Our customers in vehicle repair and sheet-metal fitting set blind rivets where there is no air line or socket, and they lose broken stems in finished work.
We want a hand riveter for them, at 10,000 a year.

1. It sets blind rivets of 3.2, 4.0, 4.8, 6.0 and 6.4 mm in aluminium, steel and stainless steel. Their mandrels are 1.8 to 4.0 mm thick.
2. The largest mandrels break at about 10 kN and the hardest at 12 kN. The tool must take 12 kN without lasting damage.
3. It works by muscle alone; both hands may be used. A 10 kN mandrel should break at no more than 300 N a hand.
4. At its widest, the hands are no more than 450 mm apart. Users with a short reach must be able to set it narrower.
5. One stroke draws the mandrel at least 6 mm, at every rivet size.
6. Ready to put away, it fits a van tray space of 360 x 150 x 60 mm. Gloved fingers keep at least 45 mm of free room at the end of the stroke.
7. It weighs less than 1.4 kg.
8. Broken stems are caught in the tool: at least 50 of the largest, 4 mm thick and 40 mm long. Emptying needs no tools.
9. Whatever a change of rivet size calls for travels on the tool.
10. Metal dust clogs whatever grips the mandrel. The user must be able to get it out and clean it with ordinary hand tools.
11. It lives in dry workshops and vans, among oily hands and knocks.
12. Factory cost: no more than 20 euros.

We machine, press, weld and assemble in our own shop. Established suppliers cover plastics and rubber, castings, forgings, springs, sheet metal, tube, heat treatment, grinding, plating, painting and standard parts.

---

**How much work is in a rivet**

I start with energy. One hand squeezing 300 N through 80 mm gives 24 J. Drawing a hard mandrel at 10 kN through only its last 3 mm takes 30 J, so a one-handed plier needs several bites. Two long handles it is. With the hands 210 mm from the pivots and a swing of 53 degrees, each hand travels about 194 mm, and 300 N from both gives 116 J. That covers 10 kN over a full 9 mm stroke.

The simplest drive is a pinion on each handle and a rack on the pull rod. For 9 mm in 53 degrees the pinion's radius is 9.7 mm, and the pull is 43 times one hand's force all the way. A 12 kN mandrel then takes 279 N a hand before friction, with little in reserve. The teeth suffer too: 6 kN on a module 2 tooth 16 mm wide is 6000 / (16 x 2 x 0.3) = 625 MPa in bending.

I choose a toggle. Each handle carries a link pin 11 mm behind its pivot, and links of 34.5 mm run from there to a crosshead. As the handles close, pivot, pin and crosshead pin approach a straight line, and the ratio climbs from 34 to 86. At the start of the last third it is 43, so 10 kN takes 10,000 / 43 = 232 N a hand, and less from there on. Both sides share one crosshead, so the handles move together.

Straight handles would leave the closed tool about 170 mm wide, over the tray's 150. A 7 degree bend brings it to 131 mm.

**Gripping five sizes with one set of jaws**

Three jaws sit in a cone of 12 degrees a side, which wedges them harder as the load rises. A cone of 8 degrees would grip harder still, but it raises the bursting force on the case by half, and the take-up on the thinnest mandrel from 1.6 to 2.3 mm. The jaws close to 1.5 mm and open to 4.4 mm.

Opening the handles pushes the jaws against the nosepiece's conical tail, which spreads them. Each nosepiece has its own tail length, with the cone starting 11.5 to 17 mm behind the front face, so that the jaws open 0.2 mm wider than its bore. A spring behind a hollow pusher keeps them forward with at least 44 N until they bite.

The nosepiece screws into a hexagonal sleeve, and the sleeve into the body by M24 x 1, held by a lock ring. Turning the sleeve two turns inward cuts the stroke from 9 to 7 mm and the spread of the hands from 403 to about 365 mm. That serves users with a short reach.

**Twelve kilonewtons through a light tool**

The pull runs through jaws, case, pull tube, crosshead and links; the reaction runs through nosepiece, sleeve and body to the pivots. The tube's weakest section is the relief behind its front thread, 12.6 mm outside and 9.6 mm inside: 12,000 / 52 = 230 MPa from the pull. Tube, case, jaws and crosshead are 42CrMo4. The first three are turned, hardened and ground, and the tube's threads end in reliefs at its shoulders.

With the handles open the links lean 28 degrees, so each pair carries up to 6.8 kN. Two 3 mm plates on a 6 mm pin see 6800 / 36 = 189 MPa in bearing. They are blanked from C45 strip and hardened.

The body holds roughly 40 cm3 of metal. Steel instead of aluminium would add about 0.2 kg, which is all the slack I have. So it is die cast in A380, with the forks cored from the rear; this asks for 2 degrees of draft and rounded edges, and only the bores, thread and front seat are machined. Each cheek is 6.3 mm thick at the pivot: 6800 / (2 x 6.3 x 6) = 90 MPa. The cost aim keeps bushes out of the pivots. The as-cast fork is 17.4 mm wide there around a 16 mm handle, so there is some side play.

The handles are square C45 tube, 16 mm with a 3 mm wall, bent, slotted and hardened. The crosshead is drop forged with 5 degrees of draft, and its seats and flanks are milled. The flanks meet the closed handles flat on flat and form the closing stop. The opening stop is the jaw case on the sleeve's floor.

**Stems, spares and a spanner**

Throwing stems out at the front is simplest, but they land in the customer's work. I make the pull line hollow instead, 4.5 mm through the pusher and 4.8 to 5 mm in the tube. With the nose raised and the handles spread, a stem slides back into a bottle. The bottle rides on the crosshead between the handles and ends just ahead of the grips, so it adds no length and leaves the fingers free.

The bottle is blow moulded and its cap injection moulded, both in polypropylene, which stands oil. Four spare nosepieces screw into the handles. A flat spanner for them has a collar clamped between cap and bottle, and lifts off once the bottle is out. The grips are moulded in TPE.

I buy the 6 mm dowels, M5 lock nuts and washers, the rear M12 washer and thin nut, and an O-ring that keeps the case from working loose.

**Putting it together**

Jaws, pusher and spring go into the case, and the tube with its O-ring screws in behind. This unit enters the body from the front. Crosshead, cap, washer and nut follow from behind. Each handle gets its links, dowel, grip and spares, comes in from the side, and is held by its pivot and crosshead screws. Sleeve, lock ring and nosepiece close the front; spanner and bottle close the rear.

**Against the brief**

1. Rivet sizes: met. Five nosepieces have bores of 2.2 to 4.2 mm, and the jaws cover 1.5 to 4.4 mm.
2. 12 kN: to be tested. The tightest place is the handle's pivot eye, where I estimate up to 710 MPa against a yield of about 850. The hardest mandrels may bed the jaws slightly into their cone, and the pivot screws into the inner mouths of their holes. Either would be lasting damage, so both contact pressures must be worked out before release; where they pass yield, the case needs a harder cone and the body steel bushes.
3. Hand force: missed at the start of the stroke, to be tested near its end. It is 232 N or less in the last third, before friction. A 10 kN mandrel that breaks right at the start needs 297 N before friction, so there it misses. The link pins must sit closer to the pivots, by an amount to be worked out with friction included; this widens the swing and leaves less metal between the handle's two holes, so the pivot eye must be worked out again for 12 kN. A 12 kN rivet takes 1.2 x 297 = 356 N at the start, before friction, and a second bite begins there again, so it is best broken late in a single stroke.
4. Spread of the hands: met as drawn, 403 mm with the hands 210 mm from the pivots, and adjustable; to be worked out again with the changes under 3 and 5. An 11 mm stroke alone swings each handle 62 degrees and spreads the hands about 432 mm. Two turns inward then leave 403 mm, where a short reach has 365 now, and closer link pins widen both.
5. Pull: to be measured at the full stroke, where I expect 6 to 7 mm; missed at the shortest setting. The 9 mm stroke loses 1 to 2 mm in take-up, and a little more to the teeth's bite and play in the pins. At the shortest setting it falls below 6 mm. The full stroke must grow from 9 to 11 mm, so that two turns inward still leave 9; the wider swing has to be worked out, with a stop that surely ends it and the hands within 450 mm.
6. Tray and fingers: met. The tool is 320 x 131 x 47 mm, with 54 mm between the grips.
7. Mass: met, 1.2 kg.
8. Stems: met. The bottle holds about 80 cm3 behind its neck, and 50 stems are 25 cm3 of solid metal. It unscrews by hand.
9. Size change: met. Spares and spanner ride on the tool.
10. Cleaning: met. With sleeve and bottle off and the handles spread, a 6 mm hexagon key holds the tube from behind while a 16 mm spanner turns the case.
11. Workshop life: to be tested. The body and handles are powder coated and most steel parts blackened, which wants a little oil. The spare nosepieces sit in the tube's plain 3 mm wall, so their threads will wear first; if they strip in repeated changes, the wall needs welded-in threaded bushes, as the 10 mm room inside is too narrow for M8 nuts. Knocks are unproven until the cast body has been drop tested, and the TPE must be a grade that stands oil.
12. Cost: not costed, so the 20 euros are not shown; every piece and the assembly must be priced at 10,000 a year. The one-piece cast body, identical handles and links, one screw form in two lengths, unbushed pivots and no return spring all serve it. The hands open the tool.

The model below still has its link pins 11 mm from the pivots and a 9 mm stroke. I hold back its release until both are changed, the open sums and tests above have come out well, and the cost is known to be within the limit.

design.py (build123d, millimetres) builds the pieces and their assembly, and ends with product, the parts list, where each made piece names the folder of its shop programs. Its other words: bodies: what moves as one, the first standing still; joins: how the copies of a body hold; joints: a tree, each at 0 in the pose drawn; after: joints that move first; holds_by: the pair that keeps a setting, or hand, or load; stops: copies that meet at the end of a range; loops: pins that close a linkage; followers: pushed along until they touch; springs: their two ends; order: each copy with the way it comes from, and how far; show: about six seconds of the product at work; stands: false if it is held, hung or bolted down; comes_out: pulls right out; yearly: how many are made in a year; spec: the ratings, loads, sizes and flows of such a product; lead: screwed in along its way.

FILE: design.py
from math import acos, atan2, cos, degrees, hypot, radians, sin, sqrt, tan

from build123d import *


# Stations run along x from the tip of the nose; round pieces are built along z from their front face.
AXIS_Z = 23.5

# Toggle
PIVOT_X, PIVOT_Y, PIN_D = 58, 19.5, 6
EYE_D = 6.1  # reamed eyes that run on the pins
CRANK, LINK_L = 11, 34.5  # the pull is 34 times one hand's force when open, 86 times when closed
LINK_W, CROSS_Y, SPREAD = 11, 13, 11
LINK_T, STROKE = 3, 9
CRANK_X, CRANK_Y = PIVOT_X + CRANK * cos(radians(SPREAD)), PIVOT_Y + CRANK * sin(radians(SPREAD))
CROSS_X = CRANK_X + sqrt(LINK_L**2 - (CRANK_Y - CROSS_Y) ** 2)
OPEN_PIN = CROSS_X - STROKE - PIVOT_X, CROSS_Y - PIVOT_Y  # the crosshead's pin with the handles open, seen from the pivot
SWING = degrees(atan2(*OPEN_PIN[::-1]) + acos((CRANK**2 + hypot(*OPEN_PIN) ** 2 - LINK_L**2) / (2 * CRANK * hypot(*OPEN_PIN)))) - SPREAD

# Pivot and crosshead screws: the shank is full right up to the head, so the whole cheek or lug bears on it
SCREW_HEAD, SCREW_KEY = (10, 4.5), 5
SHANK_D, SOCKET_DEPTH, SCREW_THREAD, SCREW_PITCH, SCREW_THREAD_L = 5.97, 2.5, 5, 0.8, 8.5

# Body
BODY_X0, BODY_X1, BODY_EDGE = 34.5, 79.5, 4
BODY_T, BODY_DRAFT = 34, 2
BODY_FRONT_Y, BODY_APEX, BODY_REAR_Y, BODY_EAR_R, BODY_CORNER_R = 16, (60, 38), 11.5, 15, 6
FACE_D, FACE_CONE, FACE_STOCK = 31, 52, 0.8  # the lock ring's seat, and the cone that flows from it
FORK_TIP, FORK_MOUTH, FORK_W, HUB_Y = (42.5, 18), (47.3, 22.5), 16.2, (14.3, 11.8)
RELIEF_AT, RELIEF_R = (43, 13.3, 7.9), 1.5  # round-ended grooves at the cheeks' roots, open to the fork all along
BODY_TAP_L, BODY_BORE_L, CHAMBER_D, CHAMBER_X = 12.5, 14, 19.5, 64
CORE_AT, CORE_R = (66, 5, 11.7), 1.7  # four cored holes in the rear face
SEAT_D = 10.8
PIVOT_GRIP = 30  # between the seats of head and washer
RECESS, RECESS_X, RECESS_DEPTH = (29, 20, 3), 56.5, 0.4

# Nose
NOSE_AF, NOSE_HEAD = 11, 5
NOSE_THREAD, NOSE_PITCH = 8, 0.75  # M8 x 0.75
NOSE_RELIEF, NOSE_THREAD_END, TAIL_D, TAIL_LAND = (6.9, 0.9), 10, 6, 0.2  # the head carries the pull, the short thread only the spring
# Rivet: bore, start of the tail's cone. Each tail opens the jaws 0.2 wider than its bore
NOSEPIECES = {"3.2": (2.2, 11.5), "4.0": (2.7, 12.8), "4.8": (3.2, 14.2), "6.0": (3.8, 15.9), "6.4": (4.2, 17)}
SLEEVE_AF, SLEEVE_TIP_D, SLEEVE_CONE, SLEEVE_HEX, SLEEVE_TURN = 24, 14, 6.5, 20.5, 7
SLEEVE_THREAD, FINE_PITCH, SLEEVE_RELIEF = 24, 1, (22.5, 2)  # M24 x 1 and its run-out
SLEEVE_L, SLEEVE_BORE, SLEEVE_FLOOR = 38.5, 18, 6
RING_D, RING_L, RING_CHAMFER = 34, 6, 1.5

# Jaws and what carries them
TAPER, SPREADER = tan(radians(12)), tan(radians(31))  # the case's cone; the cones that spread the jaws, a drill's point
CASE_D, CASE_L, CASE_BORE, CASE_MOUTH, CASE_NOSE = 17.8, 37, 13, 7.4, (13, 4)
CASE_THREAD, CASE_TAP_L = 14, 15  # tightened to 30 Nm, its shoulder stays shut under the pull
CASE_FLATS = (16, 14, 22)  # across, from, to: behind the wedge, and clear of the body with the handles open
O_RING, CASE_SKIRT, SKIRT_LEAD = (12.5, 1), (14.2, 2), 0.25  # the skirt squeezes the ring by a fifth, which keeps the case from walking loose
JAW_L, JAW_TIP_R, JAW_D, JAW_BORE, JAW_SLIT, JAW_CUPS = 14, 3.35, 11.8, 3.6, 1.8, (7.5, 9)
TOOTH_DEPTH, TOOTH_ROOT, TEETH = 0.3, 0.5, 11
JAW_OPEN = 1.55  # how far a jaw can move out from shut
PUSHER_BORE, PUSHER_NOSE, PUSHER_FLANGE, PUSHER_STEM = 4.5, (9, 2.4), (12.8, 4.9), (6.2, 25.5)  # diameter, end
SPRING_D, SPRING_WIRE, SPRING_COILS, SPRING_FREE = 9.2, 1.3, 11, 36.5  # 44 N on the shut jaws
GUIDE_D, TUBE_D, TUBE_FLATS = 16, 15.92, (14, 40, 47)  # flats: across, from, to; they hold the tube before the handles are fitted
TUBE_SPIGOT, TUBE_THREAD, TUBE_TAIL, RELIEF_W = 13, 12, 30, 1.5
TUBE_SEAT, TUBE_FUNNEL, TUBE_BORE = (9.6, 21), 6, (4.8, 5, 40)  # the passage widens toward the bottle
TUBE_KEY, KEY_PILOT = (6, 7), (6.1, 10)  # with the bottle off, a 6 mm hexagon key holds the tube while the jaw case is turned

# Crosshead, cap, bottle and spanner
CROSS_L, CROSS_CORNER = 17, 3
CROSS_T, BARREL_D, FORGE_DRAFT, FORGE_STOCK = 16, 20, 5, 1.8
SLOT_W, SLOT_Y = 6.4, 7.1
BOSS_D = 17  # reaches through the cap's floor, so that the rear nut jams steel on steel
CAP_R, CAP_RIB_R, CAP_L, CAP_BAND, CAP_RIBS, RIB_W, RIB_START = 21.5, 22.2, 14, 10.5, 54, 1.5, 2
CAP_FLOOR, CAP_BORE_R, CAP_DRAFT, CAP_PLAY = 2.8, 19.25, 0.2, 0.2
TONGUE_Y, TONGUE_T, TONGUE_H = 18.5, 2.4, 2.5  # two tongues in the crosshead's slots keep the cap from turning
BOTTLE_R, BOTTLE_L, BOTTLE_CORNER = 20.5, 84, 3
NECK_R, BOTTLE_WALL, BOTTLE_Z = 18.3, 1.2, 3.3
NECK_PITCH, NECK_TURNS, NECK_BEAD, NECK_DEPTH, NECK_START, NECK_LAG = 4, 1.25, 1.1, 0.8, 2, 1.75
SPANNER_T, SPANNER_BEND_Y, SPANNER_R, SPANNER_BEND, SPANNER_BLADE, COLLAR_R = 1.5, 20.1, 2.5, 88, 67, 23
COLLAR_BORE_R, WINDOW_W, WINDOW_L, WINDOW_R = 19.4, 11, 30, 4  # the spanner's collar is clamped between the cap and the bottle's shoulder
SPANNER_W, SPANNER_HEAD, SPANNER_HEAD_R, SPANNER_AF = 23, 19, 9, 11.3

# Handles and grips
ARM_W, ARM_OFFSET, ARM_FRONT, ARM_BEND, ARM_BEND_R = 16, 1.5, 77, 7, 120
ARM_WALL, ARM_CORNER, ARM_NOSE, ARM_REAR, ARM_SLOT, ARM_SLOT_R = 3, 3, 7, 165.5, 41, 2.5
STORES = (52.5, 72.5)
GRIP_START, GRIP_SLANT = 55.5, 10
GRIP_SQUEEZE, GRIP_LEAD, GRIP_VENT = 0.6, (6, 7), 2.5  # lead-in: length, degrees
GRIP_ROWS = [  # along, inner edge, outer edge, thickness
    (0, -12, 13, 22), (3, -14, 15, 24), (9.5, -15.5, 17, 25), (17, -13.5, 15.5, 24), (24, -11.5, 13.5, 23), (31, -11.5, 12.5, 23),
    (39.5, -13.5, 12.5, 23), (50, -11, 13.5, 23), (60, -14, 15, 23), (70.5, -11, 14, 23), (81, -14, 13, 23), (91.5, -11, 14.5, 23),
    (101, -13, 17, 24), (107, -12.5, 17, 24), (112.5, -9.5, 14.5, 21.5), (116, -6, 10, 15)]
GROOVE_FIRST, GROOVE_PITCH, GROOVES, GROOVE_R, GROOVE_DEPTH = 19, 3.5, 6, 1.1, 0.8

# Places that follow from the sizes
CASE_X = NOSE_HEAD + SLEEVE_FLOOR + STROKE
TUBE_X = CASE_X + CASE_L - TUBE_SPIGOT
TUBE_SHOULDER = CROSS_X - CROSS_L / 2 - TUBE_X
CAP_X = CROSS_X + CROSS_L / 2
JAW_SHUT = JAW_SLIT / sqrt(3)  # each jaw moves in so far until the slits close
JAW_X = CASE_X + (JAW_TIP_R - CASE_MOUTH / 2) / TAPER
JAW_WAY = Vector(JAW_OPEN / TAPER, JAW_OPEN, 0)
PUSHER_TIP_R = PUSHER_BORE / 2 + 0.25
PUSHER_X = JAW_X + JAW_L - (JAW_CUPS[1] / 2 - JAW_SHUT - PUSHER_TIP_R) * SPREADER
SPANNER_RING = SPANNER_BLADE - SPANNER_HEAD / 2 - 0.5
SPRING_X = PUSHER_X + PUSHER_FLANGE[1]
SPRING_L = TUBE_X + TUBE_SEAT[1] - SPRING_X
ON_BASE = (Align.CENTER, Align.CENTER, Align.MIN)


def turned(profile):
    """A solid of revolution about z from (radius, z) corners."""
    with BuildPart() as p:
        with BuildSketch(Plane.XZ):
            Polygon(*profile, align=None)
        revolve(axis=Axis.Z)
    return p.part


def hexagon(af, length):
    with BuildPart() as p:
        with BuildSketch():
            RegularPolygon(af / 2, 6, major_radius=False)
        extrude(amount=length)
    return p.part


def flats(across, z0, z1):
    """What two spanner flats take away."""
    with BuildPart() as p:
        with Locations((across, 0, z0), (-across, 0, z0)):
            Box(across, across * 2, z1 - z0, align=ON_BASE)
    return p.part


def body_outside():
    half = [(BODY_X0 - FACE_STOCK, BODY_FRONT_Y), BODY_APEX, (BODY_X1, BODY_REAR_Y)]
    with BuildPart() as p:
        with BuildSketch() as plan:
            Polygon(*[(x, -y) for x, y in half], *half[::-1], align=None)
            corners = plan.vertices().group_by(Axis.X)
            fillet(corners[1], BODY_EAR_R)
            fillet(corners[2], BODY_CORNER_R)
        extrude(amount=BODY_T / 2, taper=BODY_DRAFT)
        fillet(p.edges().group_by(Axis.Z)[-1].sort_by(Axis.X)[1:], BODY_EDGE)
        with BuildSketch(Plane.XY.offset(PIVOT_GRIP / 2)):  # seats of the screw heads, and of the washers underneath
            with Locations((PIVOT_X, PIVOT_Y), (PIVOT_X, -PIVOT_Y)):
                Circle(SEAT_D / 2)
        extrude(amount=BODY_T / 4, taper=-5, mode=Mode.SUBTRACT)
        mirror(about=Plane.XY)
        with Locations(Plane.YZ.offset(BODY_X0 - FACE_D / 2 / tan(radians(FACE_CONE)))):
            Cone(0, 70 * tan(radians(FACE_CONE)), 70, align=ON_BASE, mode=Mode.INTERSECT)
        with BuildSketch(Plane.XY.offset(BODY_T / 2)):  # recess for the label
            with Locations((RECESS_X, 0)):
                RectangleRounded(*RECESS)
        extrude(amount=-RECESS_DEPTH, taper=20, mode=Mode.SUBTRACT)
    return p.part


def body_fork(reach=70):
    """The room for one handle, cored from the rear beside the hub."""
    step, end, draft = BODY_X0 + BODY_BORE_L, FORK_TIP[0] + reach, tan(radians(BODY_DRAFT))
    with BuildPart() as relief:
        Cone(RELIEF_R, RELIEF_R + 60 * draft, 60, align=ON_BASE)
        fillet(relief.edges().sort_by(Axis.Z)[0], RELIEF_R - 0.1)
    with BuildPart() as p:
        with BuildSketch(Plane.XZ):
            x0, rise = FORK_TIP[0] - 1, FORK_W / 2 + (reach + 2) * draft
            Polygon((x0, -FORK_W / 2), (end + 1, -rise), (end + 1, rise), (x0, FORK_W / 2), align=None)
        extrude(amount=-reach)
        with BuildSketch(Plane.XY.offset(-FORK_W)) as plan:
            Polygon((FORK_TIP[0], HUB_Y[0]), (step + 1, HUB_Y[0] - 0.3), (step + 5, HUB_Y[1]), (end, HUB_Y[1] - (end - step - 5) * draft), (end, reach), (FORK_MOUTH[0], reach), FORK_MOUTH, FORK_TIP, align=None)
            fillet(plan.vertices().filter_by(lambda v: v.X < end - 1 and v.Y < reach - 1), 1.6)
        extrude(amount=2 * FORK_W, mode=Mode.INTERSECT)
        fillet([e for e in p.edges() if abs(e.center().Z) > 5 and e.center().X < end - 1 and e.center().Y < reach - 1], 1.2)
        with Locations(*[Pos(*RELIEF_AT[:2], side * RELIEF_AT[2]) * Rot(0, 90, 0) for side in (1, -1)]):  # cores out the hub's corners
            add(relief.part)
        with Locations(*[Pos(*CORE_AT[:2], side * CORE_AT[2]) * Rot(0, 90, 0) for side in (1, -1)]):  # and the metal above and below the guide
            Cone(CORE_R, CORE_R + 40 * draft, 40, align=ON_BASE)
    return p.part


def make_body():
    tap, bore, minor = BODY_X0 + BODY_TAP_L, BODY_X0 + BODY_BORE_L, (SLEEVE_THREAD - FINE_PITCH) / 2
    chamber_end = CHAMBER_D / 2 - (CHAMBER_X - bore) * tan(radians(BODY_DRAFT))
    with BuildPart() as p:
        add(body_outside())
        fork = body_fork()
        add([fork, fork.mirror(Plane.XZ)], mode=Mode.SUBTRACT)
        split(bisect_by=Plane.YZ.offset(BODY_X0))
        with BuildSketch():
            Polygon((BODY_X0, 0), (BODY_X1, 0), (BODY_X1, GUIDE_D / 2), (CHAMBER_X + 1, GUIDE_D / 2), (CHAMBER_X, chamber_end), (bore, CHAMBER_D / 2),
                    (bore, minor), (tap, minor), (tap, SLEEVE_THREAD / 2), (BODY_X0, SLEEVE_THREAD / 2), align=None)
        revolve(axis=Axis.X, mode=Mode.SUBTRACT)
        with Locations((PIVOT_X, PIVOT_Y), (PIVOT_X, -PIVOT_Y)):
            Hole(PIN_D / 2)
    return p.part


def nosepiece_profile(rivet):
    bore, tail = NOSEPIECES[rivet]
    r, neck, thread = NOSE_THREAD / 2, NOSE_RELIEF[0] / 2, NOSE_HEAD + NOSE_RELIEF[1]
    tip = bore / 2 + TAIL_LAND
    return [(bore / 2, 0), (4.5, 0), (6.5, 1.2), (6.5, NOSE_HEAD), (neck, NOSE_HEAD), (neck, thread), (r, thread), (r, NOSE_THREAD_END - 0.5),
            (r - 0.5, NOSE_THREAD_END), (TAIL_D / 2, NOSE_THREAD_END), (TAIL_D / 2, tail), (tip, tail + (TAIL_D / 2 - tip) * SPREADER), (bore / 2, tail + (TAIL_D / 2 - tip) * SPREADER)]


def make_nosepiece(rivet):
    with BuildPart() as p:
        add(turned(nosepiece_profile(rivet)))
        add(hexagon(NOSE_AF, 20), mode=Mode.INTERSECT)
    return p.part


def make_nose_sleeve():
    r, neck, thread = SLEEVE_THREAD / 2, SLEEVE_RELIEF[0] / 2, SLEEVE_HEX + SLEEVE_RELIEF[1]
    with BuildPart() as p:
        add(turned([(0, 0), (SLEEVE_TIP_D / 2, 0), (14, SLEEVE_CONE), (14, SLEEVE_HEX), (0, SLEEVE_HEX)]))
        add(hexagon(SLEEVE_AF, SLEEVE_HEX), mode=Mode.INTERSECT)
        add(turned([(0, SLEEVE_HEX), (neck, SLEEVE_HEX), (neck, thread), (r, thread), (r, SLEEVE_L - 0.7), (r - 0.7, SLEEVE_L), (0, SLEEVE_L)]))
        with Locations((0, 0, SLEEVE_L)):
            CounterBoreHole(NOSE_THREAD / 2, SLEEVE_BORE / 2, SLEEVE_L - SLEEVE_FLOOR)
    return p.part


def make_lock_ring():
    with BuildPart() as p:
        Cylinder(RING_D / 2, RING_L, align=ON_BASE)
        chamfer(p.edges().sort_by(Axis.Z)[0], RING_CHAMFER)
        chamfer(p.edges().sort_by(Axis.Z)[-1], 0.4)
        Hole(SLEEVE_THREAD / 2)
    return p.part


def case_bore():
    """From the rear face to the end of the skirt."""
    r, z = CASE_SKIRT[0] / 2, CASE_L - CASE_SKIRT[1]
    return [(r + SKIRT_LEAD, CASE_L), (r, CASE_L - 2 * SKIRT_LEAD), (r, z)]


def make_jaw_case():
    cone, tap = (CASE_BORE - CASE_MOUTH) / 2 / TAPER, CASE_L - CASE_TAP_L
    with BuildPart() as p:
        add(turned([(CASE_MOUTH / 2, 0), (CASE_NOSE[0] / 2, 0), (CASE_D / 2, CASE_NOSE[1]), (CASE_D / 2, CASE_L), *case_bore(), (CASE_THREAD / 2, CASE_L - CASE_SKIRT[1]),
                    (CASE_THREAD / 2, tap), (CASE_BORE / 2, tap), (CASE_BORE / 2, cone)]))
        add(flats(*CASE_FLATS), mode=Mode.SUBTRACT)
    return p.part


def jaw_bore():
    """From the tip to the rear: cup, sharp saw teeth whose upright faces pull the mandrel, cup."""
    r, front, rear = JAW_BORE / 2, JAW_CUPS[0] / 2, JAW_CUPS[1] / 2
    first = (front - r - TOOTH_DEPTH) * SPREADER - TOOTH_ROOT  # the front cup ends in a root, so the first tooth has its full back
    last = JAW_L - (rear - r) * SPREADER
    pitch = (last - first) / TEETH
    teeth = [(r + dr, first + k * pitch + dz) for k in range(TEETH) for dr, dz in ((0, 0), (TOOTH_DEPTH, 0), (TOOTH_DEPTH, TOOTH_ROOT))]
    return [(front, 0), *teeth[2:], (r, last), (rear, JAW_L)]


def make_jaw():
    with BuildPart() as p:
        add(turned([(JAW_D / 2, 0), (JAW_D / 2, JAW_L), *jaw_bore()[::-1]]))
        with Locations((JAW_SHUT, 0)):  # the back is ground with the set shut, so it bears along its middle on every mandrel
            Cone(JAW_TIP_R, JAW_TIP_R + JAW_L * TAPER, JAW_L, rotation=(0, 0, 180), align=ON_BASE, mode=Mode.INTERSECT)
        with BuildSketch():  # one of the three sectors between the slits
            Polygon((JAW_SHUT, 0), (JAW_SHUT + JAW_D, -JAW_D * sqrt(3)), (JAW_SHUT + JAW_D, JAW_D * sqrt(3)), align=None)
        extrude(amount=JAW_L, mode=Mode.INTERSECT)
    return p.part


def make_jaw_pusher():
    (nose, z1), (flange, z2), (stem, z3) = [(d / 2, z) for d, z in (PUSHER_NOSE, PUSHER_FLANGE, PUSHER_STEM)]
    with BuildPart() as p:
        add(turned([(0, 0), (PUSHER_TIP_R, 0), (nose, (nose - PUSHER_TIP_R) * SPREADER), (nose, z1), (flange - 0.4, z1), (flange, z1 + 0.4), (flange, z2),
                    (stem, z2), (stem, z3 - 0.3), (stem - 0.3, z3), (0, z3)]))
        Hole(PUSHER_BORE / 2)
    return p.part


def make_pusher_spring():
    with BuildPart() as p:
        Cylinder(SPRING_D / 2, SPRING_L, align=ON_BASE)
        Hole(SPRING_D / 2 - SPRING_WIRE)
    return p.part


def make_pull_tube():
    front, rear, r, end = CASE_THREAD / 2, TUBE_THREAD / 2, TUBE_D / 2, TUBE_SHOULDER + TUBE_TAIL
    z1, z2 = TUBE_SPIGOT - RELIEF_W, TUBE_SHOULDER + RELIEF_W
    with BuildPart() as p:
        add(turned([(0, 0), (front - 0.7, 0), (front, 0.7), (front, z1), (front - 0.7, z1), (front - 0.7, TUBE_SPIGOT), (r, TUBE_SPIGOT), (r, TUBE_SHOULDER - 0.5),
                    (r - 0.5, TUBE_SHOULDER), (rear - 0.7, TUBE_SHOULDER), (rear - 0.7, z2), (rear, z2), (rear, end - 0.7), (rear - 0.7, end), (0, end)]))
        with Locations(Rot(180, 0, 0)):
            Hole(TUBE_SEAT[0] / 2, TUBE_SEAT[1])
        with Locations(Pos(0, 0, TUBE_SEAT[1]) * Rot(180, 0, 0)):
            CounterSinkHole(TUBE_BORE[0] / 2, TUBE_FUNNEL / 2, counter_sink_angle=90)
        with Locations((0, 0, end)):
            CounterBoreHole(TUBE_BORE[1] / 2, KEY_PILOT[0] / 2, KEY_PILOT[1], TUBE_BORE[2])
        add(Pos(0, 0, end - TUBE_KEY[1]) * hexagon(*TUBE_KEY), mode=Mode.SUBTRACT)
        add(flats(*TUBE_FLATS), mode=Mode.SUBTRACT)
    return p.part


def crosshead_plan(stock=0):
    """Its flanks lie along the inner faces of the closed handles."""
    slope, x = tan(radians(SPREAD)), CROSS_L / 2 + stock
    y = PIVOT_Y + (ARM_OFFSET - ARM_W / 2) / cos(radians(SPREAD)) + (CROSS_X - PIVOT_X) * slope + stock
    return [(-x, y - x * slope), (x, y + x * slope), (x, -x * slope - y), (-x, x * slope - y)]


def crosshead_forging():
    with BuildPart() as barrel:
        with BuildSketch():
            with Locations((CAP_FLOOR / 2, 0)):
                Rectangle(CROSS_L + CAP_FLOOR + 2 * FORGE_STOCK, 2 * BARREL_D)
        extrude(amount=BARREL_D, taper=FORGE_DRAFT)
        Cylinder(BARREL_D / 2, 2 * CROSS_L, rotation=(0, 90, 0), mode=Mode.INTERSECT)
    with BuildPart() as p:
        with BuildSketch() as plan:
            Polygon(*crosshead_plan(FORGE_STOCK)[::-1], align=None)
            fillet(plan.vertices(), CROSS_CORNER + 1)
        extrude(amount=CROSS_T / 2, taper=FORGE_DRAFT)
        fillet(p.edges().group_by(Axis.Z)[-1], 1.5)
        add(barrel.part)
        mirror(about=Plane.XY)
    return p.part


def make_crosshead():
    with BuildPart() as p:
        with BuildSketch() as plan:  # the milled flanks are the handles' closing stop
            Polygon(*crosshead_plan()[::-1], align=None)
            fillet(plan.vertices().group_by(Axis.X)[-1], CROSS_CORNER)
        extrude(amount=BARREL_D, both=True)
        with BuildSketch(Plane.YZ.offset(CROSS_L / 2)):
            Circle(BOSS_D / 2)
        extrude(amount=CAP_FLOOR)
        add(crosshead_forging(), mode=Mode.INTERSECT)
        Cylinder(TUBE_THREAD / 2, 2 * CROSS_L, rotation=(0, 90, 0), mode=Mode.SUBTRACT)
        with Locations((0, SLOT_Y + 10), (0, -SLOT_Y - 10)):
            Box(2 * CROSS_L, 20, SLOT_W, mode=Mode.SUBTRACT)
        with Locations((0, CROSS_Y), (0, -CROSS_Y)):
            Hole(PIN_D / 2)
    return p.part

def make_screw(grip):
    """It stands on the face under its head."""
    (head, height), r, end = SCREW_HEAD, SCREW_THREAD / 2, -grip - SCREW_THREAD_L
    with BuildPart() as p:
        add(turned([(0, end), (r - 0.5, end), (r, end + 0.5), (r, -grip), (SHANK_D / 2, -grip), (SHANK_D / 2, 0), (head / 2, 0), (head / 2, height - 0.5), (head / 2 - 0.5, height), (0, height)]))
        add(Pos(0, 0, height - SOCKET_DEPTH) * hexagon(SCREW_KEY, SOCKET_DEPTH), mode=Mode.SUBTRACT)
    return p.part


def make_pivot_screw():
    return make_screw(PIVOT_GRIP)


def make_crosshead_screw():
    return make_screw(CROSS_T)


def make_link():
    with BuildPart() as p:
        with BuildSketch():
            with Locations((LINK_L / 2, 0)):
                SlotCenterToCenter(LINK_L, LINK_W)
        extrude(amount=LINK_T)
        with Locations((0, 0), (LINK_L, 0)):
            Hole(EYE_D / 2)
    return p.part

# Where the handle's rear straight begins, seen from the pivot.
ARM_KNEE = Pos(ARM_FRONT, ARM_OFFSET - ARM_BEND_R) * Rot(0, 0, -ARM_BEND) * Pos(0, ARM_BEND_R)
DOWEL_HOLE = 5.98  # press fit of the link pin


def make_handle():
    with BuildPart() as p:
        with BuildLine() as path:
            front = Line((-ARM_NOSE - 1, ARM_OFFSET), (ARM_FRONT, ARM_OFFSET))
            bend = JernArc(front @ 1, front % 1, ARM_BEND_R, -ARM_BEND)
            PolarLine(bend @ 1, ARM_REAR, -ARM_BEND)
        with BuildSketch(Plane(front @ 0, x_dir=(0, 1, 0), z_dir=(1, 0, 0))):
            RectangleRounded(ARM_W, ARM_W, ARM_CORNER)
            Rectangle(ARM_W - 2 * ARM_WALL, ARM_W - 2 * ARM_WALL, mode=Mode.SUBTRACT)
        sweep(path=path.line)
        with BuildSketch():  # the end is rounded to swing in the body
            with Locations((ARM_W / 2 + 0.5 - ARM_NOSE, ARM_OFFSET)):
                Rectangle(ARM_W, ARM_W + 1, align=(Align.MAX, Align.CENTER))
                Circle(ARM_W / 2 + 0.5, mode=Mode.SUBTRACT)
        extrude(amount=ARM_W, both=True, mode=Mode.SUBTRACT)
        with BuildSketch(Plane.XZ):  # slot for the links; its lips back the eyes and meet the crosshead
            RectangleRounded(2 * ARM_SLOT, SLOT_W, ARM_SLOT_R)
        extrude(amount=ARM_W, mode=Mode.SUBTRACT)
        Hole(EYE_D / 2)
        with Locations((CRANK, 0)):
            Hole(DOWEL_HOLE / 2)
        with BuildSketch(Plane.XZ.offset(-ARM_OFFSET)):  # tapped for the spare nosepieces
            with Locations(*[(x, 0) for x in STORES]):
                Circle(NOSE_THREAD / 2)
        extrude(amount=-ARM_W, mode=Mode.SUBTRACT)
    return p.part


def grip_outside():
    lean = Rot(0, 0, GRIP_SLANT)
    with BuildPart() as p:
        for x, inner, outer, thickness in GRIP_ROWS:
            with BuildSketch(Plane(Pos(x, 0) * lean * Plane.YZ.location)):
                with Locations(((inner + outer) / 2, 0)):
                    RectangleRounded(outer - inner, thickness, 0.42 * thickness)
        loft()
        for k in range(GROOVES):  # thumb grooves on both faces
            z = GRIP_ROWS[4][3] / 2 + GROOVE_R - GROOVE_DEPTH
            with Locations(*[Pos(GROOVE_FIRST + k * GROOVE_PITCH, 0, side * z) * lean for side in (1, -1)]):
                Cylinder(GROOVE_R, 40, rotation=(90, 0, 0), mode=Mode.SUBTRACT)
    return p.part


def grip_socket(reach=4):
    """A flared mouth leads the tube in, and a vent in the end lets the air out."""
    with BuildPart() as p:
        with BuildSketch(Plane.YZ.offset(GRIP_LEAD[0])) as section:
            RectangleRounded(ARM_W - GRIP_SQUEEZE, ARM_W - GRIP_SQUEEZE, ARM_CORNER - GRIP_SQUEEZE / 2)
        extrude(amount=ARM_REAR - GRIP_START - GRIP_LEAD[0])
        extrude(section.sketch, amount=-GRIP_LEAD[0] - reach, taper=-GRIP_LEAD[1])
        with BuildSketch(Plane.YZ.offset(ARM_REAR - GRIP_START)):
            Circle(GRIP_VENT / 2)
        extrude(amount=10)
    return p.part


def make_grip():
    with BuildPart() as p:
        add(grip_outside())
        add(grip_socket(), mode=Mode.SUBTRACT)
    return p.part


def cap_outside():
    draft = tan(radians(1))
    band = CAP_RIB_R + CAP_BAND * draft + 0.1
    with BuildPart() as rib:
        with BuildSketch():
            Rectangle(2 * RIB_W, RIB_W)
        extrude(amount=CAP_BAND - RIB_START, taper=1)
    with BuildPart() as p:
        add(turned([(0, 0), (CAP_R - 1, 0), (CAP_R, 1), (CAP_R + CAP_BAND * draft, CAP_BAND), (band, CAP_BAND), (band + (CAP_L - CAP_BAND) * draft, CAP_L), (0, CAP_L)]))
        with PolarLocations(band - 0.1 - RIB_W, CAP_RIBS):
            with Locations(Pos(0, 0, CAP_BAND) * Rot(180, 0, 0)):
                add(rib.part)
        with BuildSketch():
            with Locations((TONGUE_Y, 0), (-TONGUE_Y, 0)):
                RectangleRounded(TONGUE_T, SLOT_W - CAP_PLAY, 0.5)
        extrude(amount=-TONGUE_H, taper=1)
    return p.part


def neck_thread(radius, z):
    """The coarse round thread of bottle and cap."""
    with BuildPart() as p:
        with BuildLine() as helix:
            Helix(NECK_PITCH, NECK_PITCH * NECK_TURNS, radius, center=(0, 0, z))
        with BuildSketch(Plane.XZ):
            with Locations((radius, z)):
                Circle(NECK_BEAD)
        sweep(path=helix.line, is_frenet=True)
    return p.part


def make_bottle_cap():
    r = (BOSS_D + CAP_PLAY) / 2
    with BuildPart() as p:
        add(cap_outside())
        with BuildSketch(Plane.XZ) as room:
            Polygon((0, 0), (r, 0), (r, CAP_FLOOR), (CAP_BORE_R, CAP_FLOOR), (CAP_BORE_R + CAP_DRAFT, CAP_L), (0, CAP_L), align=None)
            fillet(room.vertices().sort_by_distance((CAP_BORE_R, CAP_FLOOR, 0))[0], 0.8)
        revolve(axis=Axis.Z, mode=Mode.SUBTRACT)
        add(neck_thread(CAP_BORE_R + NECK_BEAD - NECK_DEPTH, BOTTLE_Z + NECK_START + NECK_LAG))
        with BuildSketch(Plane.XY.offset(CAP_L)):  # a lug in the spanner's window keeps it between bottle and handle
            Circle(CAP_RIB_R)
            Circle(COLLAR_BORE_R + 2 * CAP_PLAY, mode=Mode.SUBTRACT)
            Rectangle(CAP_RIB_R + 1, WINDOW_W - 2 * CAP_PLAY, align=(Align.MIN, Align.CENTER), mode=Mode.INTERSECT)
        extrude(amount=SPANNER_T)
    return p.part


def bottle_shape(wall=0, mouth=0):
    """The outside, or with a wall the room inside."""
    shoulder = CAP_L + SPANNER_T - BOTTLE_Z + BOTTLE_R - COLLAR_BORE_R + wall * 0.4  # it seats in the spanner's collar
    neck, r, end = NECK_R - wall, BOTTLE_R - wall, BOTTLE_L - wall
    with BuildPart() as p:
        with BuildSketch(Plane.XZ) as side:
            Polygon((0, -mouth), (neck, -mouth), (neck, shoulder - r + neck), (r, shoulder), (r, end), (0, end), align=None)
            fillet(side.vertices().group_by(Axis.Y)[-1].sort_by(Axis.X)[-1], BOTTLE_CORNER - wall)
            fillet(side.vertices().sort_by_distance((r, shoulder, 0))[0], BOTTLE_CORNER - wall)
        revolve(axis=Axis.Z)
        add(neck_thread(neck - NECK_BEAD + NECK_DEPTH / (2 if wall else 1), NECK_START))
    return p.part


def make_bottle():
    with BuildPart() as p:
        add(bottle_shape())
        add(bottle_shape(BOTTLE_WALL), mode=Mode.SUBTRACT)
    return p.part


# Where the spanner's blade begins, on its outer face.
SPANNER_KNEE = Pos(SPANNER_BEND_Y, 0, SPANNER_R + SPANNER_T) * Rot(0, -SPANNER_BEND, 0) * Pos(0, 0, -SPANNER_R - SPANNER_T)


def make_spanner():
    with BuildPart() as p:
        with BuildSketch():
            Circle(COLLAR_R)
            Rectangle(SPANNER_BEND_Y, SPANNER_W, align=(Align.MIN, Align.CENTER))
            Circle(COLLAR_BORE_R, mode=Mode.SUBTRACT)
            with Locations((SPANNER_BEND_Y, 0)):
                Rectangle(COLLAR_R, 2 * COLLAR_R, align=(Align.MIN, Align.CENTER), mode=Mode.SUBTRACT)
        extrude(amount=SPANNER_T)
        with BuildSketch(Plane.YZ.offset(SPANNER_BEND_Y)):
            Rectangle(SPANNER_W, SPANNER_T, align=(Align.CENTER, Align.MIN))
        revolve(axis=Axis((SPANNER_BEND_Y, 0, SPANNER_R + SPANNER_T), (0, -1, 0)), revolution_arc=SPANNER_BEND)
        with Locations((0, 0, -1)):  # the window runs right through the bend
            Box(2 * COLLAR_R, WINDOW_W, SPANNER_R + SPANNER_T + 2, align=(Align.MIN, Align.CENTER, Align.MIN), mode=Mode.SUBTRACT)
        with BuildSketch(Plane(SPANNER_KNEE)) as blade:
            Polygon((0, -SPANNER_W / 2), (SPANNER_BLADE, -SPANNER_HEAD / 2), (SPANNER_BLADE, SPANNER_HEAD / 2), (0, SPANNER_W / 2), align=None)
            fillet(blade.vertices().group_by(Axis.X)[-1], SPANNER_HEAD_R)
            RectangleRounded(2 * WINDOW_L, WINDOW_W, WINDOW_R, mode=Mode.SUBTRACT)
            with Locations((SPANNER_RING, 0)):
                RegularPolygon(SPANNER_AF / 2, 6, major_radius=False, mode=Mode.SUBTRACT)
        extrude(amount=SPANNER_T)
    return p.part


# Bought parts
WASHER, NUT_WASHER = (13, 24, 2.5), (5.3, 10, 1)  # ISO 7089 M12 and M5: bore, outside, thickness
REAR_NUT = (19, 6)  # DIN 439 M12 x 1: across flats, height


def make_o_ring():
    with BuildPart() as p:
        Torus(sum(O_RING) / 2, O_RING[1] / 2)
    return p.part


def make_nut(d, af, height, collar=0):
    with BuildPart() as p:
        lead = 0.08 * af * 0.77
        add(turned([(0, 0), (af / 2, 0), (af * 0.58, lead), (af * 0.58, height - lead), (af / 2, height), (0, height)]))
        add(hexagon(af, height), mode=Mode.INTERSECT)
        if collar:
            with Locations((0, 0, height)):
                Cone(af * 0.47, af * 0.4, collar, align=ON_BASE)
        Hole(d / 2)
    return p.part


def make_washer(bore, d, thickness):
    with BuildPart() as p:
        Cylinder(d / 2, thickness, align=ON_BASE)
        Hole(bore / 2)
    return p.part


def make_link_pin():
    with BuildPart() as p:
        Cylinder(PIN_D / 2, ARM_W)
        chamfer(p.edges().filter_by(GeomType.CIRCLE), 0.6)
    return p.part


def on_axis(x, turn=0):
    """Lays a round piece along the tool's axis at station x, its own x toward +y."""
    return Pos(x, 0, AXIS_Z) * Rot(turn, 0, 0) * Plane.YZ.location


def at(x, y=0, z=0):
    return [x, y, AXIS_Z + z]


SIDES = [Pos(0, 0, AXIS_Z) * Rot(turn, 0, 0) for turn in (0, 180)]
ARMS = [side * Pos(PIVOT_X, PIVOT_Y) * Rot(0, 0, SPREAD) for side in SIDES]
LINK_SLOPE = Vector(1, 0).get_signed_angle(Vector(CROSS_X - CRANK_X, CRANK_Y - CROSS_Y))
JAW_TURNS = (90, 210, 330)

if __name__ == "__main__":
    handle, grip, link, pin, jaw, nut = make_handle(), make_grip(), make_link(), make_link_pin(), make_jaw(), make_nut(SCREW_THREAD, 8, 4.7, 1.5)
    pivot_screw, cross_screw = make_pivot_screw(), make_crosshead_screw()
    stores = [arm * Pos(x, ARM_OFFSET + ARM_W / 2 + NOSE_HEAD) * Rot(90, 0, 0) for arm in ARMS for x in STORES]
    seats = [Pos(at(x, s * y, -t / 2)) * Rot(180, 0, 0) for x, y, t in ((PIVOT_X, PIVOT_Y, PIVOT_GRIP), (CROSS_X, CROSS_Y, CROSS_T)) for s in (1, -1)]
    assembly = Compound(children=[
        SIDES[0] * make_body(),  # Body-1
        on_axis(NOSE_HEAD, 90 + SLEEVE_TURN) * make_nose_sleeve(),  # Nose sleeve-1
        on_axis(BODY_X0 - RING_L) * make_lock_ring(),  # Lock ring-1
        on_axis(0) * make_nosepiece("6.4"),  # Nosepiece 6.4-1
        stores[0] * make_nosepiece("3.2"),  # Nosepiece 3.2-1
        stores[1] * make_nosepiece("4.0"),  # Nosepiece 4.0-1
        stores[2] * make_nosepiece("4.8"),  # Nosepiece 4.8-1
        stores[3] * make_nosepiece("6.0"),  # Nosepiece 6.0-1
        on_axis(CASE_X) * make_jaw_case(),  # Jaw case-1
        *[on_axis(JAW_X, turn) * Pos(-JAW_SHUT, 0) * jaw for turn in JAW_TURNS],  # Jaw
        on_axis(PUSHER_X) * make_jaw_pusher(),  # Jaw pusher-1
        on_axis(SPRING_X) * make_pusher_spring(),  # Pusher spring-1
        on_axis(TUBE_X, 90) * make_pull_tube(),  # Pull tube-1
        on_axis(TUBE_X + TUBE_SPIGOT - RELIEF_W / 2) * make_o_ring(),  # O-ring-1
        Pos(at(CROSS_X)) * make_crosshead(),  # Crosshead-1
        on_axis(CAP_X) * make_bottle_cap(),  # Bottle cap-1
        on_axis(CAP_X + CAP_FLOOR) * make_washer(*WASHER),  # Rear washer-1
        on_axis(CAP_X + CAP_FLOOR + WASHER[2]) * make_nut(TUBE_THREAD, *REAR_NUT),  # Rear nut, thread lock-1
        on_axis(CAP_X + BOTTLE_Z) * make_bottle(),  # Bottle-1
        on_axis(CAP_X + CAP_L) * make_spanner(),  # Spanner-1
        *[arm * handle for arm in ARMS],  # Handle
        *[arm * ARM_KNEE * Pos(GRIP_START, 0) * grip for arm in ARMS],  # Grip
        *[arm * Pos(CRANK, 0) * pin for arm in ARMS],  # Link pin
        *[side * Pos(CRANK_X, CRANK_Y, z) * Rot(0, 0, LINK_SLOPE) * link for side in SIDES for z in (0, -LINK_T)],  # Link
        *[Pos(at(PIVOT_X, y, PIVOT_GRIP / 2)) * pivot_screw for y in (PIVOT_Y, -PIVOT_Y)],  # Pivot screw
        *[Pos(at(CROSS_X, y, CROSS_T / 2)) * cross_screw for y in (CROSS_Y, -CROSS_Y)],  # Crosshead screw
        *[seat * make_washer(*NUT_WASHER) for seat in seats],  # Nut washer
        *[seat * Pos(0, 0, NUT_WASHER[2]) * nut for seat in seats],  # Lock nut
    ])


def thread(male, d, pitch, start, end):
    start, end = [[0, 0, p] if isinstance(p, (int, float)) else p for p in (start, end)]
    return {"male": male, "d": d, "pitch": pitch, "from": start, "to": end}


def made(folder, material, finish, *threads):
    return {"folder": folder, "material": material, "finish": finish, **({"threads": list(threads)} if threads else {})}


def screw(folder, grip):
    return made(folder, ALLOY, BLACK, thread(True, SCREW_THREAD, SCREW_PITCH, -grip - SCREW_PITCH, -grip - SCREW_THREAD_L))


def put(copies, way=None, travel=None):
    return {"put": copies.split("; "), **({"from": way, "travel": travel} if way else {})}


def arm_steps(n, out, spares):
    return [put(f"Handle-{n}"), put(f"Link-{2 * n - 1}", [0, -out, 0], 30), put(f"Link-{2 * n}", [0, -out, 0], 30), put(f"Link pin-{n}", UP, 20),
            put(f"Grip-{n}", [cos(radians(SPREAD - ARM_BEND)), out * sin(radians(SPREAD - ARM_BEND)), 0], 120),
            put(spares, [-sin(radians(SPREAD)), out * cos(radians(SPREAD)), 0], 15)]


BLACK, ALLOY = "blackened steel", "alloy steel 42CrMo4"
FRONT, REAR, UP, DOWN = [-1, 0, 0], [1, 0, 0], [0, 0, 1], [0, 0, -1]
product = {
    "name": "Two-handed lever riveter",
    "yearly": 10000,
    "pieces": {
        "Body": made("body", "aluminium A380", "#d50a06 paint", thread(False, SLEEVE_THREAD, FINE_PITCH, [BODY_X0, 0, 0], [BODY_X0 + BODY_TAP_L, 0, 0])),
        "Nose sleeve": made("nose_sleeve", "steel C45", BLACK, thread(True, SLEEVE_THREAD, FINE_PITCH, SLEEVE_HEX + SLEEVE_RELIEF[1], SLEEVE_L), thread(False, NOSE_THREAD, NOSE_PITCH, 0, SLEEVE_FLOOR)),
        "Lock ring": made("lock_ring", "free-cutting steel 11SMnPb30", BLACK, thread(False, SLEEVE_THREAD, FINE_PITCH, 0, RING_L)),
        **{f"Nosepiece {rivet}": made("nosepiece_" + rivet.replace(".", ""), ALLOY, BLACK, thread(True, NOSE_THREAD, NOSE_PITCH, NOSE_HEAD + NOSE_RELIEF[1], NOSE_THREAD_END)) for rivet in NOSEPIECES},
        "Jaw case": made("jaw_case", ALLOY, BLACK, thread(False, CASE_THREAD, FINE_PITCH, CASE_L - CASE_TAP_L, CASE_L - CASE_SKIRT[1])),
        "Jaw": made("jaw", ALLOY, "steel"),
        "Jaw pusher": made("jaw_pusher", "case-hardening steel 16MnCr5", BLACK),
        "Pusher spring": made("pusher_spring", "spring steel", "steel"),
        "Pull tube": made("pull_tube", ALLOY, BLACK, thread(True, CASE_THREAD, FINE_PITCH, 0, TUBE_SPIGOT - RELIEF_W), thread(True, TUBE_THREAD, FINE_PITCH, TUBE_SHOULDER + RELIEF_W, TUBE_SHOULDER + TUBE_TAIL)),
        "Crosshead": made("crosshead", ALLOY, BLACK, thread(False, TUBE_THREAD, FINE_PITCH, [-CROSS_L / 2, 0, 0], [CROSS_L / 2 + CAP_FLOOR, 0, 0])),
        "Link": made("link", "steel C45", "dark grey steel"),
        "Handle": made("handle", "steel C45", "black paint", *[thread(False, NOSE_THREAD, NOSE_PITCH, [x, ARM_OFFSET + ARM_W / 2, 0], [x, ARM_OFFSET + ARM_W / 2 - ARM_WALL, 0]) for x in STORES]),
        "Grip": made("grip", "TPE", "black rubber"),
        "Bottle cap": made("bottle_cap", "PP", "black plastic"),
        "Bottle": made("bottle", "PP", "#bea28c plastic"),
        "Spanner": made("spanner", "steel C45", BLACK),
        "Pivot screw": screw("pivot_screw", PIVOT_GRIP),
        "Crosshead screw": screw("crosshead_screw", CROSS_T),
        "Link pin": {"bought": "hardened dowel pin ISO 8734 6 x 16", "material": "bearing steel 100Cr6", "finish": "steel", "grams": 3.5},
        "Nut washer": {"bought": "ISO7089 M5"},
        "Lock nut": {"bought": "ISO7040 M5"},
        "Rear washer": {"bought": "ISO7089 M12"},
        "Rear nut, thread lock": {"bought": "thin hexagon nut DIN 439 M12 x 1", "material": "cold-heading steel C10C", "finish": "zinc steel", "grams": 9,
                                  "threads": [thread(False, TUBE_THREAD, FINE_PITCH, 0, REAR_NUT[1])]},
        "O-ring": {"bought": "ORING 12.5x1", "material": "rubber NBR"},
    },
    "bodies": {
        "frame": ["Body-1"],
        "sleeve": ["Nose sleeve-1", "Nosepiece 6.4-1"],  # all five nosepieces unscrew and change places
        "ring": ["Lock ring-1"],
        "puller": ["Pull tube-1", "O-ring-1", "Jaw case-1", "Pusher spring-1", "Crosshead-1", "Crosshead screw-1", "Crosshead screw-2", "Lock nut-3", "Lock nut-4",
                   "Nut washer-3", "Nut washer-4", "Bottle cap-1", "Rear washer-1", "Rear nut, thread lock-1", "Spanner-1"],  # the spanner lifts off once the bottle is out
        "bottle": ["Bottle-1"],
        "far handle": ["Handle-1", "Grip-1", "Link pin-1", "Nosepiece 3.2-1", "Nosepiece 4.0-1"],
        "near handle": ["Handle-2", "Grip-2", "Link pin-2", "Nosepiece 4.8-1", "Nosepiece 6.0-1"],
        "far links": ["Link-1", "Link-2"],
        "near links": ["Link-3", "Link-4"],
        **{f"jaw {n}": [f"Jaw-{n}"] for n in (1, 2, 3)},
        "pusher": ["Jaw pusher-1"],
    },
    "joins": [["Link pin-1", "Handle-1", "press"], ["Link pin-2", "Handle-2", "press"], ["Grip-1", "Handle-1", "press"], ["Grip-2", "Handle-2", "press"]],

    "joints": [
        {"name": "open", "type": "hinge", "on": "frame", "moves": "far handle", "at": at(PIVOT_X, PIVOT_Y), "axis": UP, "range": [0, SWING], "holds_by": "hand"},
        {"name": "near pivot", "type": "hinge", "on": "frame", "moves": "near handle", "at": at(PIVOT_X, -PIVOT_Y), "axis": DOWN},
        {"name": "far link", "type": "hinge", "on": "far handle", "moves": "far links", "at": at(CRANK_X, CRANK_Y), "axis": UP},
        {"name": "near link", "type": "hinge", "on": "near handle", "moves": "near links", "at": at(CRANK_X, -CRANK_Y), "axis": DOWN},
        {"name": "pull", "type": "slide", "on": "frame", "moves": "puller", "at": at(CHAMBER_X), "axis": REAR, "range": [-STROKE, 0]},
        *[{"name": f"jaw {n}", "type": "slide", "on": "puller", "moves": f"jaw {n}", "at": at(JAW_X + JAW_L / 2), "axis": list(JAW_WAY.rotate(Axis.X, turn).normalized()), "range": [0, JAW_WAY.length]}
          for n, turn in enumerate(JAW_TURNS, 1)],
        {"name": "pusher", "type": "slide", "on": "puller", "moves": "pusher", "at": at(SPRING_X), "axis": REAR, "range": [0, TUBE_X - SPRING_X]},
        # The range sets the stroke from 9 to 7 mm; the sleeve also unscrews right out to clean the jaws
        {"name": "adjust", "type": "screw", "on": "frame", "moves": "sleeve", "at": at(BODY_X0), "axis": REAR, "pitch": FINE_PITCH, "range": [0, 720], "after": {"lock": -720},
         "holds_by": ["Lock ring-1", "Body-1"]},
        {"name": "lock", "type": "screw", "on": "sleeve", "moves": "ring", "at": at(BODY_X0), "axis": REAR, "pitch": FINE_PITCH, "range": [-1080, 0]},
        {"name": "empty", "type": "screw", "on": "puller", "moves": "bottle", "at": at(CAP_X), "axis": REAR, "pitch": NECK_PITCH, "range": [0, 720], "comes_out": True},
    ],
    "loops": [{"between": ["far links", "puller"], "at": at(CROSS_X, CROSS_Y), "axis": UP}, {"between": ["near links", "puller"], "at": at(CROSS_X, -CROSS_Y), "axis": UP}],
    "stops": [{"joint": "open", "at": 0, "between": ["Handle-1", "Crosshead-1"]}, {"joint": "open", "at": SWING, "between": ["Jaw case-1", "Nose sleeve-1"]}],
    "followers": [*[{"joint": f"jaw {n}", "between": [f"Jaw-{n}", "Nosepiece 6.4-1"], "toward": -1} for n in (1, 2, 3)],
                  {"joint": "pusher", "between": ["Jaw pusher-1", "Jaw-1"], "toward": -1}],
    "springs": [{"copy": "Pusher spring-1", "from": ["pusher", at(SPRING_X)], "to": ["puller", at(SPRING_X + SPRING_L)]}],

    "order": [
        put("Body-1"),
        {"group": "tube", "steps": [put("Pull tube-1"), put("O-ring-1", FRONT, 15)]},
        {"group": "chuck", "steps": [put("Jaw case-1"), *[put(f"Jaw-{n}", REAR, 45) for n in (1, 2, 3)], put("Jaw pusher-1", REAR, 35), put("Pusher spring-1", REAR, 30), put("@tube", REAR, 25)]},
        put("@chuck", FRONT, 95), put("Crosshead-1", REAR, 35), put("Bottle cap-1", REAR, 20), put("Rear washer-1", REAR, 20), put("Rear nut, thread lock-1", REAR, 20),
        {"group": "far arm", "steps": arm_steps(1, 1, "Nosepiece 3.2-1; Nosepiece 4.0-1")}, put("@far arm", [0, 1, 0], 40),
        {"group": "near arm", "steps": arm_steps(2, -1, "Nosepiece 4.8-1; Nosepiece 6.0-1")}, put("@near arm", [0, -1, 0], 40),
        put("Pivot screw-1; Pivot screw-2; Crosshead screw-1; Crosshead screw-2", UP, 50),
        put("Nut washer-1; Nut washer-2; Nut washer-3; Nut washer-4", DOWN, 15), put("Lock nut-1; Lock nut-2; Lock nut-3; Lock nut-4", DOWN, 15),
        {"group": "nose", "steps": [put("Nose sleeve-1"), put("Lock ring-1", REAR, 20)]}, put("@nose", FRONT, 35), put("Nosepiece 6.4-1", FRONT, 20),
        put("Spanner-1", REAR, 15), {**put("Bottle-1", REAR, 15), "lead": NECK_PITCH, "at": at(CAP_X)},
    ],
    "show": [{"move": {"open": SWING}, "seconds": 1.5}, {"move": {"open": 0}, "seconds": 1.5}, {"move": {"open": SWING}, "seconds": 1.5}, {"move": {"open": 0}, "seconds": 1.5}],
    "stands": False,
    "spec": {
        "size": [320, 131, None], "grams": 1200,
        "work": [{"drive": "open", "by": "arm", "out": "pull", "travel": STROKE, "newtons": 10000}],
        "loads": [{"on": "Jaw case-1", "newtons": 12000, "way": FRONT, "at": at(CASE_X + 8)}, {"on": "Nosepiece 6.4-1", "newtons": 12000, "way": REAR, "at": at(0)}, {"joint": "open", "newtons": 300}],
    },
}
